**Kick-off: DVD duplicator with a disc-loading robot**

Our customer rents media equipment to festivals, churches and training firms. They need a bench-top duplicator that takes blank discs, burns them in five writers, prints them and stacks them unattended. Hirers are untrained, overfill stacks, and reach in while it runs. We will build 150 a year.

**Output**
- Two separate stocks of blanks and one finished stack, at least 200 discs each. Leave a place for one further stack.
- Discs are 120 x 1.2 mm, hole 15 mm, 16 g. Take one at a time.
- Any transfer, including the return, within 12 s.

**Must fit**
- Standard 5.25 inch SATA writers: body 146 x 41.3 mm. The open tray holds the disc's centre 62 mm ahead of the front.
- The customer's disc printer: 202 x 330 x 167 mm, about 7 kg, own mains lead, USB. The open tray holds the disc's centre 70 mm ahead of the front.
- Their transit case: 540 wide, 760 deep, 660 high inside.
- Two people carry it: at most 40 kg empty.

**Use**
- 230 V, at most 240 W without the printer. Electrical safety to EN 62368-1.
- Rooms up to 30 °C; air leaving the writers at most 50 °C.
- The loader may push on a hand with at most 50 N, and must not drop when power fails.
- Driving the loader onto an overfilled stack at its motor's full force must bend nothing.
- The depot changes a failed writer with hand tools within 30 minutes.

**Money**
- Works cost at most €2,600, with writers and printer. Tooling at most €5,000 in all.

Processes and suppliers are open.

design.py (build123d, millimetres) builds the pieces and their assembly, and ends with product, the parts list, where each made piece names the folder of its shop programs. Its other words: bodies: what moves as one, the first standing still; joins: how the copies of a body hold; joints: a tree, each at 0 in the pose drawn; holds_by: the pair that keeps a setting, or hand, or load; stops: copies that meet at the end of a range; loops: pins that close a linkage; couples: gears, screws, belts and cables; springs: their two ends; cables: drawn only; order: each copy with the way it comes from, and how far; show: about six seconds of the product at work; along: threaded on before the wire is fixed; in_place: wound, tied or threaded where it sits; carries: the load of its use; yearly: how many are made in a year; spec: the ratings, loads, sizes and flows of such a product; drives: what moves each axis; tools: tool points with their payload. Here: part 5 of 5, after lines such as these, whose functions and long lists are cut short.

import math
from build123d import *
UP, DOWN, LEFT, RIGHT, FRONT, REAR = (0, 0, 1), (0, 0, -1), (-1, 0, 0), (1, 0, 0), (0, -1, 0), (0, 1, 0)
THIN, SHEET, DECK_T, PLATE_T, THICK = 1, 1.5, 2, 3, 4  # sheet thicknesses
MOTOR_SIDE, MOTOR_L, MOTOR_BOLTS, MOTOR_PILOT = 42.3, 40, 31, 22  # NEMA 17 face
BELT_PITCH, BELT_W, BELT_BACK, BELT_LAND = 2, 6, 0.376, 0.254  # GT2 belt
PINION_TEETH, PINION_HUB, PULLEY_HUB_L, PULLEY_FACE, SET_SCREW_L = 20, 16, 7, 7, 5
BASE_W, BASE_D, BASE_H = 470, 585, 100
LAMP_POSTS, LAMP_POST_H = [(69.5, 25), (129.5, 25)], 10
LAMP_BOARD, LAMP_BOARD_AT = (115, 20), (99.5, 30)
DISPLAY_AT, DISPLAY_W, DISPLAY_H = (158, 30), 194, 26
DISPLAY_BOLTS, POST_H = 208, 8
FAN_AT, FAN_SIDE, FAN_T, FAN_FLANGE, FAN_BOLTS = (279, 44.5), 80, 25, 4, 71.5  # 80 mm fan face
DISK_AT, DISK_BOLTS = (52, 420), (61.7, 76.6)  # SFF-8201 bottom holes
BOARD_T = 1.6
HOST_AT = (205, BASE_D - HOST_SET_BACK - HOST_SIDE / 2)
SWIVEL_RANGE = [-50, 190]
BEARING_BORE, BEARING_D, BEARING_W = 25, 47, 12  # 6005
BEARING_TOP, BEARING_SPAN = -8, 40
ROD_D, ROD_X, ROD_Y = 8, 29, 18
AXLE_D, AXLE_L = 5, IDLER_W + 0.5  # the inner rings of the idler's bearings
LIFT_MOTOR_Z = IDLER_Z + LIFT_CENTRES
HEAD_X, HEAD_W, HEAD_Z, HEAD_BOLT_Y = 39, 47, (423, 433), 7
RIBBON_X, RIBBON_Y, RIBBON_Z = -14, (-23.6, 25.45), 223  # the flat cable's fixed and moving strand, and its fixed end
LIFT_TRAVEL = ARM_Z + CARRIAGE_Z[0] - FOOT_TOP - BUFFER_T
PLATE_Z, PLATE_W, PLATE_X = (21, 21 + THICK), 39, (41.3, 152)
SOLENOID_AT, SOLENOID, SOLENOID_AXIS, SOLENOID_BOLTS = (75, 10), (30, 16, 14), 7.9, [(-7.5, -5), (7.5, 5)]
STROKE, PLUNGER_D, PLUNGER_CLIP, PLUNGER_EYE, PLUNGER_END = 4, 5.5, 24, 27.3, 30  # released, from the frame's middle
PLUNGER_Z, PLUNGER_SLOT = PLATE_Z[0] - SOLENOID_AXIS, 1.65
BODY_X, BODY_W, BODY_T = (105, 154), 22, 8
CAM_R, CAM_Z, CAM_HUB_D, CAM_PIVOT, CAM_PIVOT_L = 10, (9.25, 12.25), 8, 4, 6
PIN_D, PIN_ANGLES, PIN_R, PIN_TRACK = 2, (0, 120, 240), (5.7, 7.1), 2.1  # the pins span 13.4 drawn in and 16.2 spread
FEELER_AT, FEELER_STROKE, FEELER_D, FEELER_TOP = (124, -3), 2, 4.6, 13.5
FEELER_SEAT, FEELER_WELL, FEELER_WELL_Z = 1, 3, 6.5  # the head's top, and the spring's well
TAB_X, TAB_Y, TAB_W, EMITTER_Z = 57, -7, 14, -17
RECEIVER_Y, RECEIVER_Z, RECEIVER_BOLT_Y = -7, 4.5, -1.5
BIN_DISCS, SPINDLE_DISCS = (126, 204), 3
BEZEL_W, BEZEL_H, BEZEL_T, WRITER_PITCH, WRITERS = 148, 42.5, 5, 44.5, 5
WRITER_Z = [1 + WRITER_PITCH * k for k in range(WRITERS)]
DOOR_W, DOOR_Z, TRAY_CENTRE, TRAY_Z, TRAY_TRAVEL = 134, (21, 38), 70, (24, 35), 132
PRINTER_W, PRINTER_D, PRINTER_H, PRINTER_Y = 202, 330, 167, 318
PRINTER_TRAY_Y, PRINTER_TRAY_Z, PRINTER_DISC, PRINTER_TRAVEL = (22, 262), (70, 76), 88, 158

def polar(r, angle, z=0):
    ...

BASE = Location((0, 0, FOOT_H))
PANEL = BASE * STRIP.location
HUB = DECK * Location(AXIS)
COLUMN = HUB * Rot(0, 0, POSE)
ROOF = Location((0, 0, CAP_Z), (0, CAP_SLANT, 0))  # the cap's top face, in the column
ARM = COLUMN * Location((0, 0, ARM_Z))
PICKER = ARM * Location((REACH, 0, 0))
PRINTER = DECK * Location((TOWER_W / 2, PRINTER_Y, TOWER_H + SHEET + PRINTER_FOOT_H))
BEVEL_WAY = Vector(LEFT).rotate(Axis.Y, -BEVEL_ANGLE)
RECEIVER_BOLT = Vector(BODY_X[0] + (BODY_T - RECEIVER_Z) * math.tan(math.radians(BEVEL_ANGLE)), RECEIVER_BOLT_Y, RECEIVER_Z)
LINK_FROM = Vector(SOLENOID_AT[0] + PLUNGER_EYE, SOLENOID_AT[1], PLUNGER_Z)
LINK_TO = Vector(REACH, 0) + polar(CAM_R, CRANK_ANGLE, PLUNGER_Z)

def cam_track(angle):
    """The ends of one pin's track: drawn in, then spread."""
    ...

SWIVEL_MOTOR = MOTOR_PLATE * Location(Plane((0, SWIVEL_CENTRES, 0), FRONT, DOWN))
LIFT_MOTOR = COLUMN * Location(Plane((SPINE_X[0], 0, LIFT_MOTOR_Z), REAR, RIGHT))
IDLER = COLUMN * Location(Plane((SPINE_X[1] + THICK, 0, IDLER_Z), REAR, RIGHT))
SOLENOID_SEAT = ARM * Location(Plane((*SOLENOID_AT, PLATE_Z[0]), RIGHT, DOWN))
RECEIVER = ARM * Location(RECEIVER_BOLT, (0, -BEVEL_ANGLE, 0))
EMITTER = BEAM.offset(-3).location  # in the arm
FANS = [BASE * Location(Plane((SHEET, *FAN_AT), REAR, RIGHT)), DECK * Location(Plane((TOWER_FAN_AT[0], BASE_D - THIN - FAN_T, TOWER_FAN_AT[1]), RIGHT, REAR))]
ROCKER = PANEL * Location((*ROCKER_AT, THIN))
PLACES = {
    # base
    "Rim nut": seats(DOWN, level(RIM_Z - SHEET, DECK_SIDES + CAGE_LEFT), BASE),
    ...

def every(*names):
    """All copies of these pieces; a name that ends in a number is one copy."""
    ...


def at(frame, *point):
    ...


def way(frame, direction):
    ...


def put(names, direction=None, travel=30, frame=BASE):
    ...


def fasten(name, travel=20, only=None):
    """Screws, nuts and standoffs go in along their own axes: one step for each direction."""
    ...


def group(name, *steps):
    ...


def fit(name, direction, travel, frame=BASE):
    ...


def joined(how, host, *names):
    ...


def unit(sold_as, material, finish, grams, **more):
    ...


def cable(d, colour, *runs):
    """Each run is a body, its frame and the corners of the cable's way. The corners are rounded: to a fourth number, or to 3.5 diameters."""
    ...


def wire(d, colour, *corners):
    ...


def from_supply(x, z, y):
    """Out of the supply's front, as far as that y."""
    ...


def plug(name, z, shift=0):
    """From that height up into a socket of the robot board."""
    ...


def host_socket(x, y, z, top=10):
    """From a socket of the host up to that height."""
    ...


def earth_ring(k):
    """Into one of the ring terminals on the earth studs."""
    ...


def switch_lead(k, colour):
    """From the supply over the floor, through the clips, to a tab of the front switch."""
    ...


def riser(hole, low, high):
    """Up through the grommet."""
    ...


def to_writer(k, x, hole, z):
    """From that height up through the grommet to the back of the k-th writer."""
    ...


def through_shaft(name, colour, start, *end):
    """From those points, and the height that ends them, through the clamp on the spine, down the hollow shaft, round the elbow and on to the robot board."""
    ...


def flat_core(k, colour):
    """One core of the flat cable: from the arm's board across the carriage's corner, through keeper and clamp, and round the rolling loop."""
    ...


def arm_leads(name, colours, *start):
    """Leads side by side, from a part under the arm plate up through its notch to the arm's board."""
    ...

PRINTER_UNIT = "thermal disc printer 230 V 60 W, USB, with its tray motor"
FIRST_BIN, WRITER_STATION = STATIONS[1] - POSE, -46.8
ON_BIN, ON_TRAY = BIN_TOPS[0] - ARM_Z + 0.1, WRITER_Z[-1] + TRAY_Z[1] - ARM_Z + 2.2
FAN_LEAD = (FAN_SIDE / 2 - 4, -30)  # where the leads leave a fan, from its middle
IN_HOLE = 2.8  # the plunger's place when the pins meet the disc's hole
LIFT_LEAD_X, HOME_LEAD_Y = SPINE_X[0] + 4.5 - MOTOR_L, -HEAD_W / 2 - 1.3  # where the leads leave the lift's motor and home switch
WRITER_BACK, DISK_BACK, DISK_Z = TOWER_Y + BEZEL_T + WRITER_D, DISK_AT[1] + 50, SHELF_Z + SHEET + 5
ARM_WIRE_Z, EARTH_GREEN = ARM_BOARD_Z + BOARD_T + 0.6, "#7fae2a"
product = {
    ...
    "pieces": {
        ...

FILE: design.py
        "Printer print key": unit(PRINTER_UNIT, "PC", "#72aed2 plastic", 0.1),
        "Printer start key": unit(PRINTER_UNIT, "PC", "#f0704a plastic", 0.1),
        "Printer lamps": unit(PRINTER_UNIT, "PC", "grey plastic", 0.1),
        "Printer strap": unit("nylon lashing strap 25 x 1.2, 1 m long, with cam buckle", "PA6", "black plastic", 45, flexible=True),
        "Blank CDs": unit("stack of printable CD-R, 120 mm", "PC", "#33585c plastic", 16 * (BIN_DISCS[0] - 1), prop=True),
        "Blank DVDs": unit("stack of printable DVD-R, 120 mm", "PC", "#6b6670 plastic", 16 * (BIN_DISCS[1] - 1), prop=True),
        "Top disc": unit("printable disc, 120 mm", "PC", "white plastic", 16, prop=True),
        "Finished discs": unit("printed discs, 120 mm", "PC", "#2b4f8a plastic", 16 * SPINDLE_DISCS, prop=True),
    },
    "bodies": {
        "base": ["Pan-1"],
        "column": every("Hollow shaft", "Inner ring", "Inner spacer", "Support ring", "Swivel pulley", "Set screw-5", "Set screw-6", "Swivel vane", "Lock nut", "Column foot", "Shaft screw",
                        "Spine", "Spine screw", "Guide rod", "Rod screw", "Lift buffer", "Motor caps-2", "Motor stator-2", "Lift motor screw", "Idler bracket", "Idler bracket washer", "Idler bracket screw",
                        "Idler axle", "Idler screw", "Lift belt", "Head block", "Head screw", "Optical switch-2", "Lift switch screw", "Cap bracket", "Cap bracket screw", "Cap nut",
                        "Ribbon plate", "Ribbon nut-1", "Ribbon nut-2", "Ribbon plate screw", "Ribbon socket", "Ribbon socket screw", "Cable clamp", "Cable clamp screw", "Sleeve", "Cap", "Cap screw"),
        "arm": every("Carriage", "Bush", "Belt clamp", "Belt clamp screw", "Clamp plate", "Clamp plate screw", "Lift flag", "Ribbon bracket", "Wing screw",
                     "Ribbon clamp", "Ribbon pad", "Ribbon clamp screw", "Ribbon keeper", "Keeper screw", "Arm plate", "Arm screw", "Arm dowel", "Pivot insert", "Cam shim",
                     "Arm standoff", "Arm board", "Pillar", "Arm cover", "Cover screw", "Emitter tab", "Tab screw", "Emitter", "Solenoid frame", "Solenoid coil", "Solenoid screw",
                     "Solenoid spring", "Picker body", "Picker insert", "Picker dowel", "Picker screw", "Cam screw", "Nose blade", "Blade screw", "Feeler spring", "Optical switch-3", "Feeler switch screw",
                     "Receiver", "Receiver screw", "Ribbon nut-3", "Ribbon nut-4"),
        "swivel rotor": ["Motor shaft-1", "Motor pulley-1", "Set screw-1", "Set screw-2"],
        "lift rotor": ["Motor shaft-2", "Motor pulley-2", "Set screw-3", "Set screw-4"],
        "idler": ["Idler-1"],
        "plunger": ["Solenoid plunger-1", "Link pin-1"],
        "link": ["Gripper link-1"],
        "cam": ["Gripper cam-1"],
        **{f"finger {k}": [f"Gripper pin-{k}"] for k in (1, 2, 3)},
        "feeler": ["Feeler-1", "Feeler clip-1"],
        **{f"tray {k + 1}": [f"Writer tray-{k + 1}"] for k in range(WRITERS)},
        "printer tray": ["Printer tray-1"],
        "rocker": ["Switch rocker-1"],
        "fan rotor": ["Fan rotor-1"],
        "tower fan rotor": ["Fan rotor-2"],
    },
    # Set screws, the lock nut and the screws of swivel, column and arm that run in metal or in the picker's inserts also take medium thread locker
    "joins": [
        *joined("press", "Pan-1", "Rim nut", "Foot nut", "Floor nut", "Floor standoff", "Earth stud-1"),
        *joined("press", "Disk shelf-1", "Shelf nut"),
        *joined("press", "Front panel-1", "Front nut", "Platform nut-1", "Display standoff", "Lamp standoff", "Earth stud-4"),
        *joined("glue", "Front panel-1", "Lower fascia", "Upper fascia", "Light pipe"),  # the fascias by adhesive film
        *[["Switch body-1", sheet, "snap"] for sheet in ("Front panel-1", "Upper fascia-1")],
        *joined("press", "Rear panel-1", "Rear nut", "Earth stud-2"),
        *joined("weld", "Deck-1", "Stiffener"),  # spot welds, not a seam
        *[[f"Hatch nut-{k}", f"Stiffener-{k}", "press"] for k in (1, 2)],
        *joined("press", "Deck-1", "Deck nut", "Deck standoff", "Platform nut-2", "Platform nut-3", "Earth stud-3"),
        ["Grommet-1", "Deck-1", "snap"],
        *joined("press", "Cap bracket-1", "Cap nut"),
        *[[f"Ribbon nut-{k + 1}", "Ribbon plate-1" if k < 2 else "Ribbon bracket-1", "press"] for k in range(4)],
        *joined("glue", "Pan-1", "Cable clip"),  # by their own adhesive pads
        *joined("press", "Cable elbow-1", "Elbow insert"),
        ["Ribbon pad-1", "Ribbon clamp-1", "glue"],
        # the rubber rings are stretched over what carries them
        ["Swivel buffer-1", "Stop screw-1", "press"],
        *[[f"Lift buffer-{k + 1}", f"Guide rod-{k % 2 + 1}", "press"] for k in range(4)],
        ["Cap-1", "Sleeve-1", "weld"],
        *joined("press", "Carriage-1", "Bush"),
        *joined("press", "Arm plate-1", "Arm standoff", "Arm dowel", "Picker dowel"),
        *joined("press", "Picker body-1", "Picker insert", "Pivot insert"),
        ["Emitter-1", "Emitter tab-1", "glue"],
        ["Link pin-1", "Solenoid plunger-1", "press"],
        ["Feeler clip-1", "Feeler-1", "snap"],
        *joined("press", "Lower plate-1", "Rod stud"),
        *[[f"Cage nut-{k + 1}", "Left cage-1" if k < 7 else "Right cage-1", "press"] for k in range(14)],
        ["Printer feet-1", "Top plate-1", "rests"],
        *[["Printer strap-1", under, "rests"] for under in ("Locating plate-1", "Printer cover-1")],  # it lies on both, and its buckle draws it tight
        *joined("rests", "Upper plate-1", "Blank CDs", "Blank DVDs"),
        ["Top disc-1", "Blank CDs-1", "rests"],
        ["Top disc-2", "Blank DVDs-1", "rests"],
        *[["Finished discs-1", f"Blanking plug-{k}", "rests"] for k in (1, 2, 3)],
    ],
    "joints": [
        {"name": "swivel", "type": "hinge", "on": "base", "moves": "column", "at": at(HUB, 0, 0, BEARING_TOP - BEARING_W / 2), "axis": UP, "range": SWIVEL_RANGE},
        {"name": "swivel motor", "type": "hinge", "on": "base", "moves": "swivel rotor", "at": at(SWIVEL_MOTOR, 0, 0, 0), "axis": UP},
        {"name": "lift", "type": "slide", "on": "column", "moves": "arm", "at": at(ARM, ROD_X, ROD_Y, 0), "axis": UP, "range": [-LIFT_TRAVEL, 0]},
        {"name": "lift motor", "type": "hinge", "on": "column", "moves": "lift rotor", "at": at(LIFT_MOTOR, 0, 0, 0), "axis": way(COLUMN, RIGHT)},
        {"name": "idler", "type": "hinge", "on": "column", "moves": "idler", "at": at(IDLER, 0, 0, AXLE_L / 2), "axis": way(COLUMN, RIGHT)},
        {"name": "grip", "type": "slide", "on": "arm", "moves": "plunger", "at": at(ARM, *SOLENOID_AT, PLUNGER_Z), "axis": way(ARM, LEFT), "range": [0, STROKE]},
        {"name": "link", "type": "hinge", "on": "plunger", "moves": "link", "at": at(ARM, LINK_FROM), "axis": UP},
        {"name": "cam", "type": "hinge", "on": "arm", "moves": "cam", "at": at(PICKER, 0, 0, sum(CAM_Z) / 2), "axis": UP},
        *[{"name": f"finger {k + 1}", "type": "slide", "on": "arm", "moves": f"finger {k + 1}", "at": at(PICKER, polar(PIN_R[0], angle, BODY_T / 2)),
           "axis": way(PICKER, polar(1, angle)), "range": [0, PIN_R[1] - PIN_R[0]]} for k, angle in enumerate(PIN_ANGLES)],
        {"name": "feeler", "type": "slide", "on": "arm", "moves": "feeler", "at": at(ARM, *FEELER_AT, BODY_T - 1), "axis": UP, "range": [0, FEELER_STROKE]},
        *[{"name": f"tray {k + 1}", "type": "slide", "on": "base", "moves": f"tray {k + 1}", "at": at(place, 0, TRAY_CENTRE, TRAY_Z[0]), "axis": FRONT, "range": [0, TRAY_TRAVEL]}
          for k, place in enumerate(PLACES["Writer"])],
        {"name": "printer tray", "type": "slide", "on": "base", "moves": "printer tray", "at": at(PRINTER, 0, PRINTER_DISC, PRINTER_TRAY_Z[0]), "axis": FRONT, "range": [0, PRINTER_TRAVEL]},
        {"name": "main switch", "type": "hinge", "on": "base", "moves": "rocker", "at": at(ROCKER, 0, 0, 0), "axis": RIGHT, "range": [0, 20], "holds_by": ["Switch rocker-1", "Switch body-1"]},
        *[{"name": name, "type": "hinge", "on": "base", "moves": f"{name} rotor", "at": at(fan, 0, 0, FAN_T - 6), "axis": way(fan, UP)} for name, fan in zip(("fan", "tower fan"), FANS)],
    ],
    "stops": [
        {"joint": "lift", "at": 0, "between": ["Carriage-1", "Lift buffer-3"]},
        {"joint": "lift", "at": -LIFT_TRAVEL, "between": ["Carriage-1", "Lift buffer-1"]},
        {"joint": "grip", "at": 0, "between": ["Solenoid plunger-1", "Picker body-1"]},
        {"joint": "grip", "at": STROKE, "between": ["Solenoid plunger-1", "Solenoid frame-1"]},
        {"joint": "feeler", "at": 0, "between": ["Feeler clip-1", "Picker body-1"]},
        {"joint": "feeler", "at": FEELER_STROKE, "between": ["Feeler-1", "Picker body-1"]},
    ],
    "loops": [
        {"between": ["link", "cam"], "at": at(ARM, LINK_TO), "axis": UP},
        *[{"between": ["cam", f"finger {k + 1}"], "type": "slot", "at": at(PICKER, polar(PIN_R[0], angle, sum(CAM_Z) / 2)), "axis": UP,
           "along": way(PICKER, (cam_track(angle)[1] - cam_track(angle)[0]).normalized())} for k, angle in enumerate(PIN_ANGLES)],
    ],
    "couples": [
        {"follows": "swivel motor", "drive": "swivel", "between": ["Motor pulley-1", "Swivel pulley-1"], "belt": "Swivel belt-1"},
        {"follows": "lift motor", "drive": "lift", "between": ["Motor pulley-2", "Belt clamp-1"], "belt": "Lift belt-1", "ratio": 360 / (PINION_TEETH * BELT_PITCH)},
        {"follows": "idler", "drive": "lift motor", "between": ["Idler-1", "Motor pulley-2"], "belt": "Lift belt-1"},
    ],
    "springs": [
        {"copy": "Solenoid spring-1", "from": ["arm", at(SOLENOID_SEAT, SOLENOID[0] / 2, 0, SOLENOID_AXIS)], "to": ["plunger", at(SOLENOID_SEAT, PLUNGER_CLIP, 0, SOLENOID_AXIS)]},
        {"copy": "Feeler spring-1", "from": ["arm", at(ARM, *FEELER_AT, FEELER_WELL_Z)], "to": ["feeler", at(ARM, *FEELER_AT, FEELER_SEAT)]},
    ],
    # Steppers: rated by the belt's steady pull of 26 N, peak by the 0.25 N m that they hold at 1 A. Going down, the lift runs at 0.4 A, 15 N, and a stall stops it.
    # The lift has no brake. Without power, or at a reset, a relay shorts its windings: the arm then creeps down at 7 mm/s or less, with its own 4 N.
    # Solenoid: rated at the start of its stroke. It is on while a disc is carried, 4 s at a time and under a quarter of the time, and gives 1.4 N a pin.
    "drives": [
        {"joint": "swivel", "by": ["Motor caps-1", "Motor shaft-1"], "rated": 0.82, "peak": 1.2, "speed": 120},
        {"joint": "lift", "by": ["Motor caps-2", "Motor shaft-2"], "rated": 26, "peak": 39, "speed": 250},
        {"joint": "grip", "by": ["Solenoid frame-1", "Solenoid plunger-1"], "rated": 1.7, "peak": 8, "speed": 80},
        *[{"joint": f"tray {k + 1}", "by": [f"Writer case-{k + 1}", f"Writer tray-{k + 1}"], "rated": 2, "peak": 4, "speed": 100} for k in range(WRITERS)],
        {"joint": "printer tray", "by": ["Printer chassis-1", "Printer tray-1"], "rated": 15, "peak": 30, "speed": 80},
    ],
    "tools": [{"on": "Picker body-1", "at": at(PICKER, 0, 0, 0), "payload_kg": 0.016}],
    # Mains, 230 V, stays inside the closed supply, which has the C14 inlet, switch and fuse. Its own leads, 0.82 mm2, bear the current at which it cuts each rail off.
    # Its earthed case is screwed to the rear panel; wires from a stud there bond pan, deck and front panel. The pads round screws and studs are left bare.
    # 12 V, 2 x 14 A: host and both fans 2 A, five writers 7.5 A, robot board 2.6 A. 5 V, 20 A: five writers 7.5 A, hard disk 0.6 A, host and display 2 A.
    # Two strings of three SATA plugs feed writers and disk, 4.5 A a rail at most; each plug carries its own drive only.
    # The front switch is the machine's main switch: it joins the supply's PS_ON (pin 16 of the ATX plug, led out in white: green is kept for earth) to ground, and its lamp hangs on 12 V.
    # Ground, in black, is on the switch's middle tab, which contact and lamp share; PS_ON is on the contact's other tab, and 12 V, in yellow, on the lamp's.
    # OFF takes every rail from host, disk, writers, steppers and solenoid. At ON the host starts by its AT-mode jumper, from a read-only system, and homes the lift before it moves a tray.
    # The printer has its own cord and switch; while the host is off it gets no command, and its tray stays where it is.
    # The robot board's 12 V passes its 3 A fuse. The board makes its own 5 V, 0.2 A. No two of its sockets are alike, nor of the arm board's.
    # Swivel and lift steppers, 1 A a phase and half of it at rest: one TMC2226 each, with stall detection, four cores of 0.34 mm2. The lift's pass the shorting relay.
    # The lift driver's sense resistors are 0.22 ohm, which caps its current at 0.96 A whatever the program asks.
    # Solenoid, 0.42 A: a 0.75 A fuse and a MOSFET on the robot board, by the gripper cable, the flat cable and the arm board, which has the diode.
    # Home switches: one input each, three cores. Feeler switch and receiver: two inputs; emitter: one output, pulsed at 20 mA; all by the flat cable. There is no brake or encoder.
    # The three cables in the hollow shaft are torsion cable for 360 degrees a metre, clamped untwisted at mid-range: 120 degrees each way over the straight 0.43 m from clamp to elbow.
    # The host commands robot board, display and printer by USB, and writers and disk by SATA; its 12 V headers feed the fans.
    "cables": [
        wire(2.2, EARTH_GREEN, *earth_ring(3)[::-1], (311, 440, 43), *earth_ring(0)),
        wire(2.2, EARTH_GREEN, *earth_ring(1)[::-1], (316, 400, 55), (335, 347, 60), *earth_ring(4)),
        wire(2.2, EARTH_GREEN, *earth_ring(2)[::-1], (380, 395, 76), (440, 330, 76), (440, 110, 76), *earth_ring(5)),
        wire(10, "black", *from_supply(365, 63, HOST_AT[1] - 53), *host_socket(77, -53, 63, 14)[::-1]),
        wire(2.2, "yellow", *from_supply(410.6, 28, 300), *plug("power", 28, -7.6)),
        wire(2.2, "black", *from_supply(400.5, 28, 300), *plug("power", 28, 2.5)),
        *[switch_lead(k, colour) for k, colour in ((-1, "yellow"), (0, "black"), (1, "white"))],
        wire(5, "black", *from_supply(338, 66, 464), (150, 464, 66), *to_writer(0, 112, (6, 3.5), 66)),
        wire(5, "black", *from_supply(346, 60, 457), (120, 457, 60), (DISK_AT[0] - 5, DISK_BACK + 26, 80), (DISK_AT[0] - 5, DISK_BACK + 26, DISK_Z), (DISK_AT[0] - 5, DISK_BACK, DISK_Z)),
        wire(5, "black", (DISK_AT[0] - 15, DISK_BACK, DISK_Z), (DISK_AT[0] - 15, DISK_BACK + 45, DISK_Z), *to_writer(3, 112, (6, -3.5), DISK_Z)),
        *[wire(5, "black", *[(135 - 10 * (k % 2), WRITER_BACK + y, BASE_H + WRITER_Z[k + up] + 25) for y, up in ((0, 0), (24, 0), (24, 1), (0, 1))]) for k in (0, 1, 3)],
        *[wire(2.2, "red", *host_socket(-77, 24 - 13 * k, 58 + 4 * k), *to_writer(k, 60, (-4, 3.4 * k - 7), 58 + 4 * k)) for k in range(WRITERS)],
        wire(2.2, "red", *host_socket(-77, -50, 54), (115, DISK_BACK + 18, 54), (DISK_AT[0] + 20, DISK_BACK + 18, DISK_Z), (DISK_AT[0] + 20, DISK_BACK, DISK_Z)),
        *[cable(1.4, colour, ("base", BASE, *host_socket(-45 - 2 * k, -74, 38)), ("base", FANS[0], *[(FAN_LEAD[0], FAN_LEAD[1] + 2 * k, z) for z in (FAN_T + 35, FAN_T)]))
          for k, colour in enumerate(("red", "black"))],
        *[cable(1.4, colour, ("base", BASE, *host_socket(-35 - 2 * k, -74, 54), (110, 440, 54), *riser((2 * k, 9), 54, BASE_H + 75)), ("base", FANS[1], *[(FAN_LEAD[0], 2 * k - FAN_LEAD[1], z) for z in (-10, 0)]))
          for k, colour in enumerate(("red", "black"))],
        wire(3, "black", *host_socket(0, -74, 60), (300, 375, 60), (380, 330, 28), *plug("USB", 28)),
        wire(3, "black", *host_socket(-25, -74, 52), (120, 330, 52), (120, 110, 30), (DISPLAY_AT[0] + 30, 60, DISPLAY_AT[1]), (DISPLAY_AT[0] + 30, THIN + POST_H + 8, DISPLAY_AT[1])),
        cable(4, "black", ("base", BASE, (HOST_AT[0] - 55, BASE_D, 30), (HOST_AT[0] - 55, BASE_D + 40, 30)), ("base", PRINTER, (68, PRINTER_D + 32, -40), (68, PRINTER_D + 32, 27), (68, PRINTER_D, 27))),
        cable(3, "grey", ("base", PANEL, (*LAMP_BOARD_AT, -LAMP_POST_H - BOARD_T), (*LAMP_BOARD_AT, -45)), ("base", BASE, (110, 80, 50), (354, 130, 50), *plug("lamps", 50))),
        cable(3.5, "grey", ("base", SWIVEL_MOTOR, (0, -MOTOR_SIDE / 2 - 4, 4.5 - MOTOR_L), (0, -55, 4.5 - MOTOR_L)), ("base", BASE, (362, 300, 50), *plug("swivel motor", 50))),
        cable(2.5, "grey", ("base", PLACES["Optical switch"][0], (9.5, 0, 1.3), (35, 0, 1.3), (35, 0, -24)), ("base", BASE, (229, 276, 61), (380, 279, 61), *plug("swivel home", 61))),
        through_shaft("lift motor", "grey", [(LIFT_LEAD_X, 0, LIFT_MOTOR_Z - MOTOR_SIDE / 2 - 4), (LIFT_LEAD_X, 0, 374), 369], *plug("lift motor", 40)),
        through_shaft("lift home", "grey", [(ROD_X - 9.5, HOME_LEAD_Y, sum(HEAD_Z) / 2), (4, HOME_LEAD_Y, sum(HEAD_Z) / 2), (4, HOME_LEAD_Y, 380), 364], (340, 300, 16), (394, 290, 42), *plug("lift home", 42)),
        through_shaft("gripper", "black", [(RIBBON_X, RIBBON_Y[0], RIBBON_Z + 7), (RIBBON_X, RIBBON_Y[0], 369), 369], (320, 291, 10), (330, 240, 20), *plug("gripper", 40)),
        *[flat_core(k, colour) for k, colour in enumerate(("#3f63c9", "#e08a1e", "#5b3a22", "#1f8f55", "#e5d12c", "#c0281e"))],
        *arm_leads("solenoid", ("yellow", "yellow"), (84, SOLENOID_AT[1] + 5.5, 15), (87, 19, 15)),
        *arm_leads("emitter", ("grey", "black"), at(EMITTER, -1.25, 0, -3.5), (TAB_X - 5.5, TAB_Y - 1.25, 10), (TAB_X - 4.3, -18, 14)),
        *arm_leads("receiver", ("grey", "black"), *[RECEIVER_BOLT + BEVEL_WAY * 1.2 + Vector(0, y - RECEIVER_BOLT_Y) for y in (RECEIVER_Y - 3.5, -16)]),
        *arm_leads("feeler", ("red", "grey", "black"), (FEELER_AT[0], FEELER_AT[1] - 9.5, PLATE_Z[0] - 1), (FEELER_AT[0], -18, 16)),
    ],
    "order": [
        put("Pan"), *fasten("Rim nut", 10), *fasten("Foot nut"), *fasten("Floor nut"), *fasten("Floor standoff", -10), put("Earth stud-1", DOWN, 14),
        *fasten("Foot"), *fasten("Foot screw"),
        *[put(f"Earth terminal-{k}", UP) for k in (1, 2, 3)], put("Earth nut-1", UP), put("Cable clip", UP),
        put("Host", UP, 100), *fasten("Board screw", 20, range(4)),
        put("Fan frame-1, Fan rotor-1", RIGHT), *fasten("Fan screw", 20, range(4)),
        group("disk", put("Disk shelf"), *fasten("Shelf nut", 8), put("Hard disk", UP), *fasten("Disk screw")), fit("disk", RIGHT, 25),
        *fasten("Wall screw"),
        group("front", put("Front panel"), *fasten("Front nut", 8), *fasten("Platform nut", 8, [0]), *fasten("Display standoff", -10), *fasten("Lamp standoff", -12),
              put("Earth stud-4", UP, 14), put("Earth terminal-6", DOWN, 12), put("Earth nut-4", DOWN, 12),
              put("Lower fascia", FRONT), put("Upper fascia", UP, 30, PANEL), put("Light pipe", DOWN, 12, PANEL), put("Lamp board", DOWN, 12, PANEL), *fasten("Lamp screw", 10),
              put("Display", REAR), *fasten("Display screw"), put("Switch body, Switch rocker", UP, 30, PANEL)),
        fit("front", FRONT, 70),
        group("rear", put("Rear panel"), *fasten("Rear nut", 8), put("Earth stud-2", REAR, 14), put("Earth terminal-4", FRONT),
              put("Earth nut-2", FRONT), put("Power supply", FRONT), *fasten("Supply screw")),
        fit("rear", REAR, 110),
        *fasten("Panel screw"),

        group("deck", put("Deck"), put("Stiffener", DOWN), *fasten("Hatch nut"), *fasten("Deck nut"), *fasten("Platform nut", 20, [1, 2]), put("Grommet", UP),
              put("Earth stud-3", UP, 14), *fasten("Deck standoff", -14), put("Robot board", DOWN), *fasten("Board screw", 20, range(4, 8)),
              put("Bearing housing", DOWN), *fasten("Housing screw"), put("Stop washer-1", UP), put("Stop washer-2", UP), put("Stop screw", UP), put("Swivel buffer", UP),
              put("Outer ring-1, Inner ring-1", DOWN, 60), put("Outer spacer, Inner spacer", DOWN, 50), put("Outer ring-2, Inner ring-2", DOWN),
              group("swivel drive", put("Motor plate"),
                    group("swivel motor", put("Motor caps-1, Motor stator-1, Motor shaft-1"), put("Motor pulley-1", DOWN), *fasten("Set screw", 10, [0, 1])),
                    fit("swivel motor", UP, 30), *fasten("Swivel motor screw"), put("Optical switch-1", DOWN), *fasten("Swivel switch screw")),
              fit("swivel drive", DOWN, 50), *fasten("Motor plate screw"),
              group("column", put("Spine"),
                    group("lift motor", put("Motor caps-2, Motor stator-2, Motor shaft-2"), put("Motor pulley-2", RIGHT, 30, COLUMN), *fasten("Set screw", 10, [2, 3])),
                    fit("lift motor", LEFT, 30, COLUMN), *fasten("Lift motor screw"),
                    put("Idler bracket", RIGHT, 30, COLUMN), *fasten("Idler bracket washer"), *fasten("Idler bracket screw"),
                    put("Idler, Idler axle", RIGHT, 30, COLUMN), put("Idler screw", RIGHT, 30, COLUMN),
                    {"put": ["Lift belt-1"], "in_place": "wound"},
                    group("ribbon plate", put("Ribbon plate"), *fasten("Ribbon nut", 6, [0, 1])), fit("ribbon plate", FRONT, 30, COLUMN), *fasten("Ribbon plate screw"),
                    put("Ribbon socket", FRONT, 30, COLUMN), *fasten("Ribbon socket screw"), put("Cable clamp", LEFT, 30, COLUMN), *fasten("Cable clamp screw"),
                    {"put": ["Belt clamp-1"], "path": [way(ARM, (0, -1.5, 0)), way(ARM, (30, 0, 0))]}, put("Clamp plate", REAR, 30, ARM), *fasten("Clamp plate screw"),
                    put("Column foot", DOWN), *fasten("Spine screw"), put("Guide rod", UP), *fasten("Rod screw"), put("Lift buffer-1, Lift buffer-2", UP, 430),
                    put("Hollow shaft", DOWN), *fasten("Shaft screw"),
                    group("carriage", put("Carriage"), *fasten("Bush", -15), put("Lift flag", RIGHT, 30, ARM),
                          group("ribbon bracket", put("Ribbon bracket"), *fasten("Ribbon nut", 6, [2, 3])), fit("ribbon bracket", LEFT, 30, ARM), *fasten("Wing screw"),
                          group("ribbon clamp", put("Ribbon clamp"), put("Ribbon pad", FRONT, 10, ARM)), fit("ribbon clamp", REAR, 30, ARM), *fasten("Ribbon clamp screw"),
                          put("Ribbon keeper", REAR, 30, ARM), *fasten("Keeper screw")),
                    fit("carriage", UP, 90), *fasten("Belt clamp screw"), put("Lift buffer-3, Lift buffer-4", UP),
                    group("head", put("Head block"), put("Optical switch-2", FRONT, 30, COLUMN), *fasten("Lift switch screw")),
                    fit("head", UP, 30), *fasten("Head screw", 30),
                    group("cap bracket", put("Cap bracket"), *fasten("Cap nut", 6)), fit("cap bracket", UP, 30), *fasten("Cap bracket screw"),
                    group("arm", put("Arm plate"), *fasten("Arm standoff", -10), *fasten("Arm dowel", 12), *fasten("Picker dowel", 12), put("Optical switch-3", DOWN), *fasten("Feeler switch screw"),
                          group("solenoid", put("Solenoid frame, Solenoid coil, Solenoid plunger, Solenoid spring"), put("Gripper link", RIGHT, 10, ARM), *fasten("Link pin", -10)),
                          fit("solenoid", DOWN, 30), *fasten("Solenoid screw"),
                          group("picker", put("Picker body"), *fasten("Picker insert"), put("Pivot insert", UP), put("Nose blade", RIGHT, 30, ARM), *fasten("Blade screw"),
                                put("Gripper pin", UP), put("Gripper cam", UP), put("Cam shim", UP), put("Cam screw", UP),
                                put("Feeler spring", DOWN), put("Feeler", DOWN), put("Feeler clip", LEFT, 3, ARM),
                                put("Receiver", LEFT, 30, RECEIVER), put("Receiver screw", LEFT, 30, RECEIVER)),
                          fit("picker", DOWN, 30), *fasten("Picker screw")),
                    {"put": ["@arm"], "path": [[0, 0, -4.5], way(ARM, (30, 0, 0))]}, {"put": every("Arm screw"), "path": [[0, 0, -60], way(ARM, (130, 0, 0))]},
                    group("emitter", put("Emitter tab"), put("Emitter", DOWN, 10, ARM * EMITTER)), fit("emitter", DOWN, 30), *fasten("Tab screw"),
                    put("Arm board", UP), *fasten("Pillar"), put("Arm cover", UP, 60), *fasten("Cover screw")),
              fit("column", UP, 100),
              put("Support ring", DOWN), put("Swivel pulley", DOWN), put("Swivel vane", DOWN), put("Lock nut", DOWN), *fasten("Set screw", 10, [4, 5]), {"put": ["Swivel belt-1"], "in_place": "wound"},
              group("elbow", put("Cable elbow"), *fasten("Elbow insert")), fit("elbow", DOWN, 40), *fasten("Elbow screw"), put("Elbow cap", DOWN), *fasten("Elbow cap screw")),
        # the five leads of swivel and column are plugged in before the deck goes on; power, USB, lamps and the deck's earth follow through the floor, straight under them
        fit("deck", UP, 100), *fasten("Deck screw"), put("Earth terminal-5", DOWN, 110), put("Earth nut-3", DOWN, 110), put("Floor cover", DOWN), *fasten("Floor screw"),

        group("left cage", put("Left cage"), *fasten("Cage nut", 8, range(7)), put("Lower post-1, Upper post-1", FRONT), *fasten("Post screw", 20, range(4))),
        group("right cage", put("Right cage"), *fasten("Cage nut", 8, range(7, 14)), put("Lower post-2, Upper post-2", FRONT), *fasten("Post screw", 20, range(4, 8))),
        fit("left cage", UP, 30), fit("right cage", UP, 30), *fasten("Cage screw"),
        *[put(f"Writer case-{k + 1}, Writer tray-{k + 1}") | {"path": [[0, -180, 0], [0, 0, 2], [-180, 0, 0]]} for k in range(WRITERS)], *fasten("Writer screw"),
        *[{"put": [f"{shell} shell-{k}"], "path": [[0, 3, 0], [side, 0, 0]]} for shell in ("Lower", "Upper") for k, side in ((1, -30), (2, 30))],
        group("tower back", put("Tower back"), put("Fan frame-2, Fan rotor-2", FRONT), *fasten("Fan screw", 20, range(4, 8))), fit("tower back", REAR, 40), *fasten("Shell screw"),
        put("Top plate", UP), put("Locating plate", UP), *fasten("Top plate screw"),

        group("platform", put("Lower plate"), *fasten("Rod stud", -15), put("Platform spacer", UP), *fasten("Lower spacer screw"), put("Upper plate", UP), *fasten("Upper spacer screw")),
        fit("platform", UP, 30), *fasten("Platform screw", 50), put("Bin rod, Output spindle, Blanking plug", UP, 50),
        group("sleeve", put("Sleeve"), put("Cap", UP, 30, COLUMN * ROOF)), fit("sleeve", UP, 470), *fasten("Cap screw"), put("Hatch", UP), *fasten("Hatch screw"),
        put("Printer housing, Printer cover, Printer feet, Printer chassis, Printer rollers, Printer ribbon, Printer tray, Printer name plate, Printer front plate, "
            "Printer keypad, Printer screen, Printer tray key, Printer print key, Printer start key, Printer lamps", UP),
        {"put": ["Printer strap-1"], "in_place": "wound"},
        put("Blank CDs, Blank DVDs, Finished discs", UP, 340), put("Top disc", UP, 200),
    ],
    "show": [{"move": dict(zip(("swivel", "lift", "grip", "feeler", f"tray {WRITERS}", "printer tray"), pose)), "seconds": seconds} for seconds, *pose in (
        (0.75, FIRST_BIN, 0, 0, 0, 0, 0),
        (0.8, FIRST_BIN, ON_BIN, 0, FEELER_STROKE, 0, 0),
        (0.1, FIRST_BIN, ON_BIN, IN_HOLE, FEELER_STROKE, 0, 0),
        (0.8, FIRST_BIN, 0, IN_HOLE, FEELER_STROKE, TRAY_TRAVEL / 3, 0),
        (1.15, WRITER_STATION, 0, IN_HOLE, FEELER_STROKE, TRAY_TRAVEL, 0),
        (0.7, WRITER_STATION, ON_TRAY, IN_HOLE, FEELER_STROKE, TRAY_TRAVEL, 0),
        (0.1, WRITER_STATION, ON_TRAY, 0, FEELER_STROKE, TRAY_TRAVEL, 0),
        (0.7, WRITER_STATION, 0, 0, 0, TRAY_TRAVEL, 0),
        (2, 0, 0, 0, 0, 0, PRINTER_TRAVEL))],
    "carries": [{"on": ["Upper plate-1"], "newtons": 80}],  # two full bins
    "spec": {"grams": 31000 + 16 * (sum(BIN_DISCS) + SPINDLE_DISCS), "volts": 230, "watts": 240,  # 31 kg empty is an estimate; the discs are added, the printer's watts are not
             "loads": [{"on": "Picker body-1", "newtons": 66, "way": UP, "at": at(PICKER, -8, 0, 0)}]},  # the lift stalls on a stack, with the motor's full torque
}
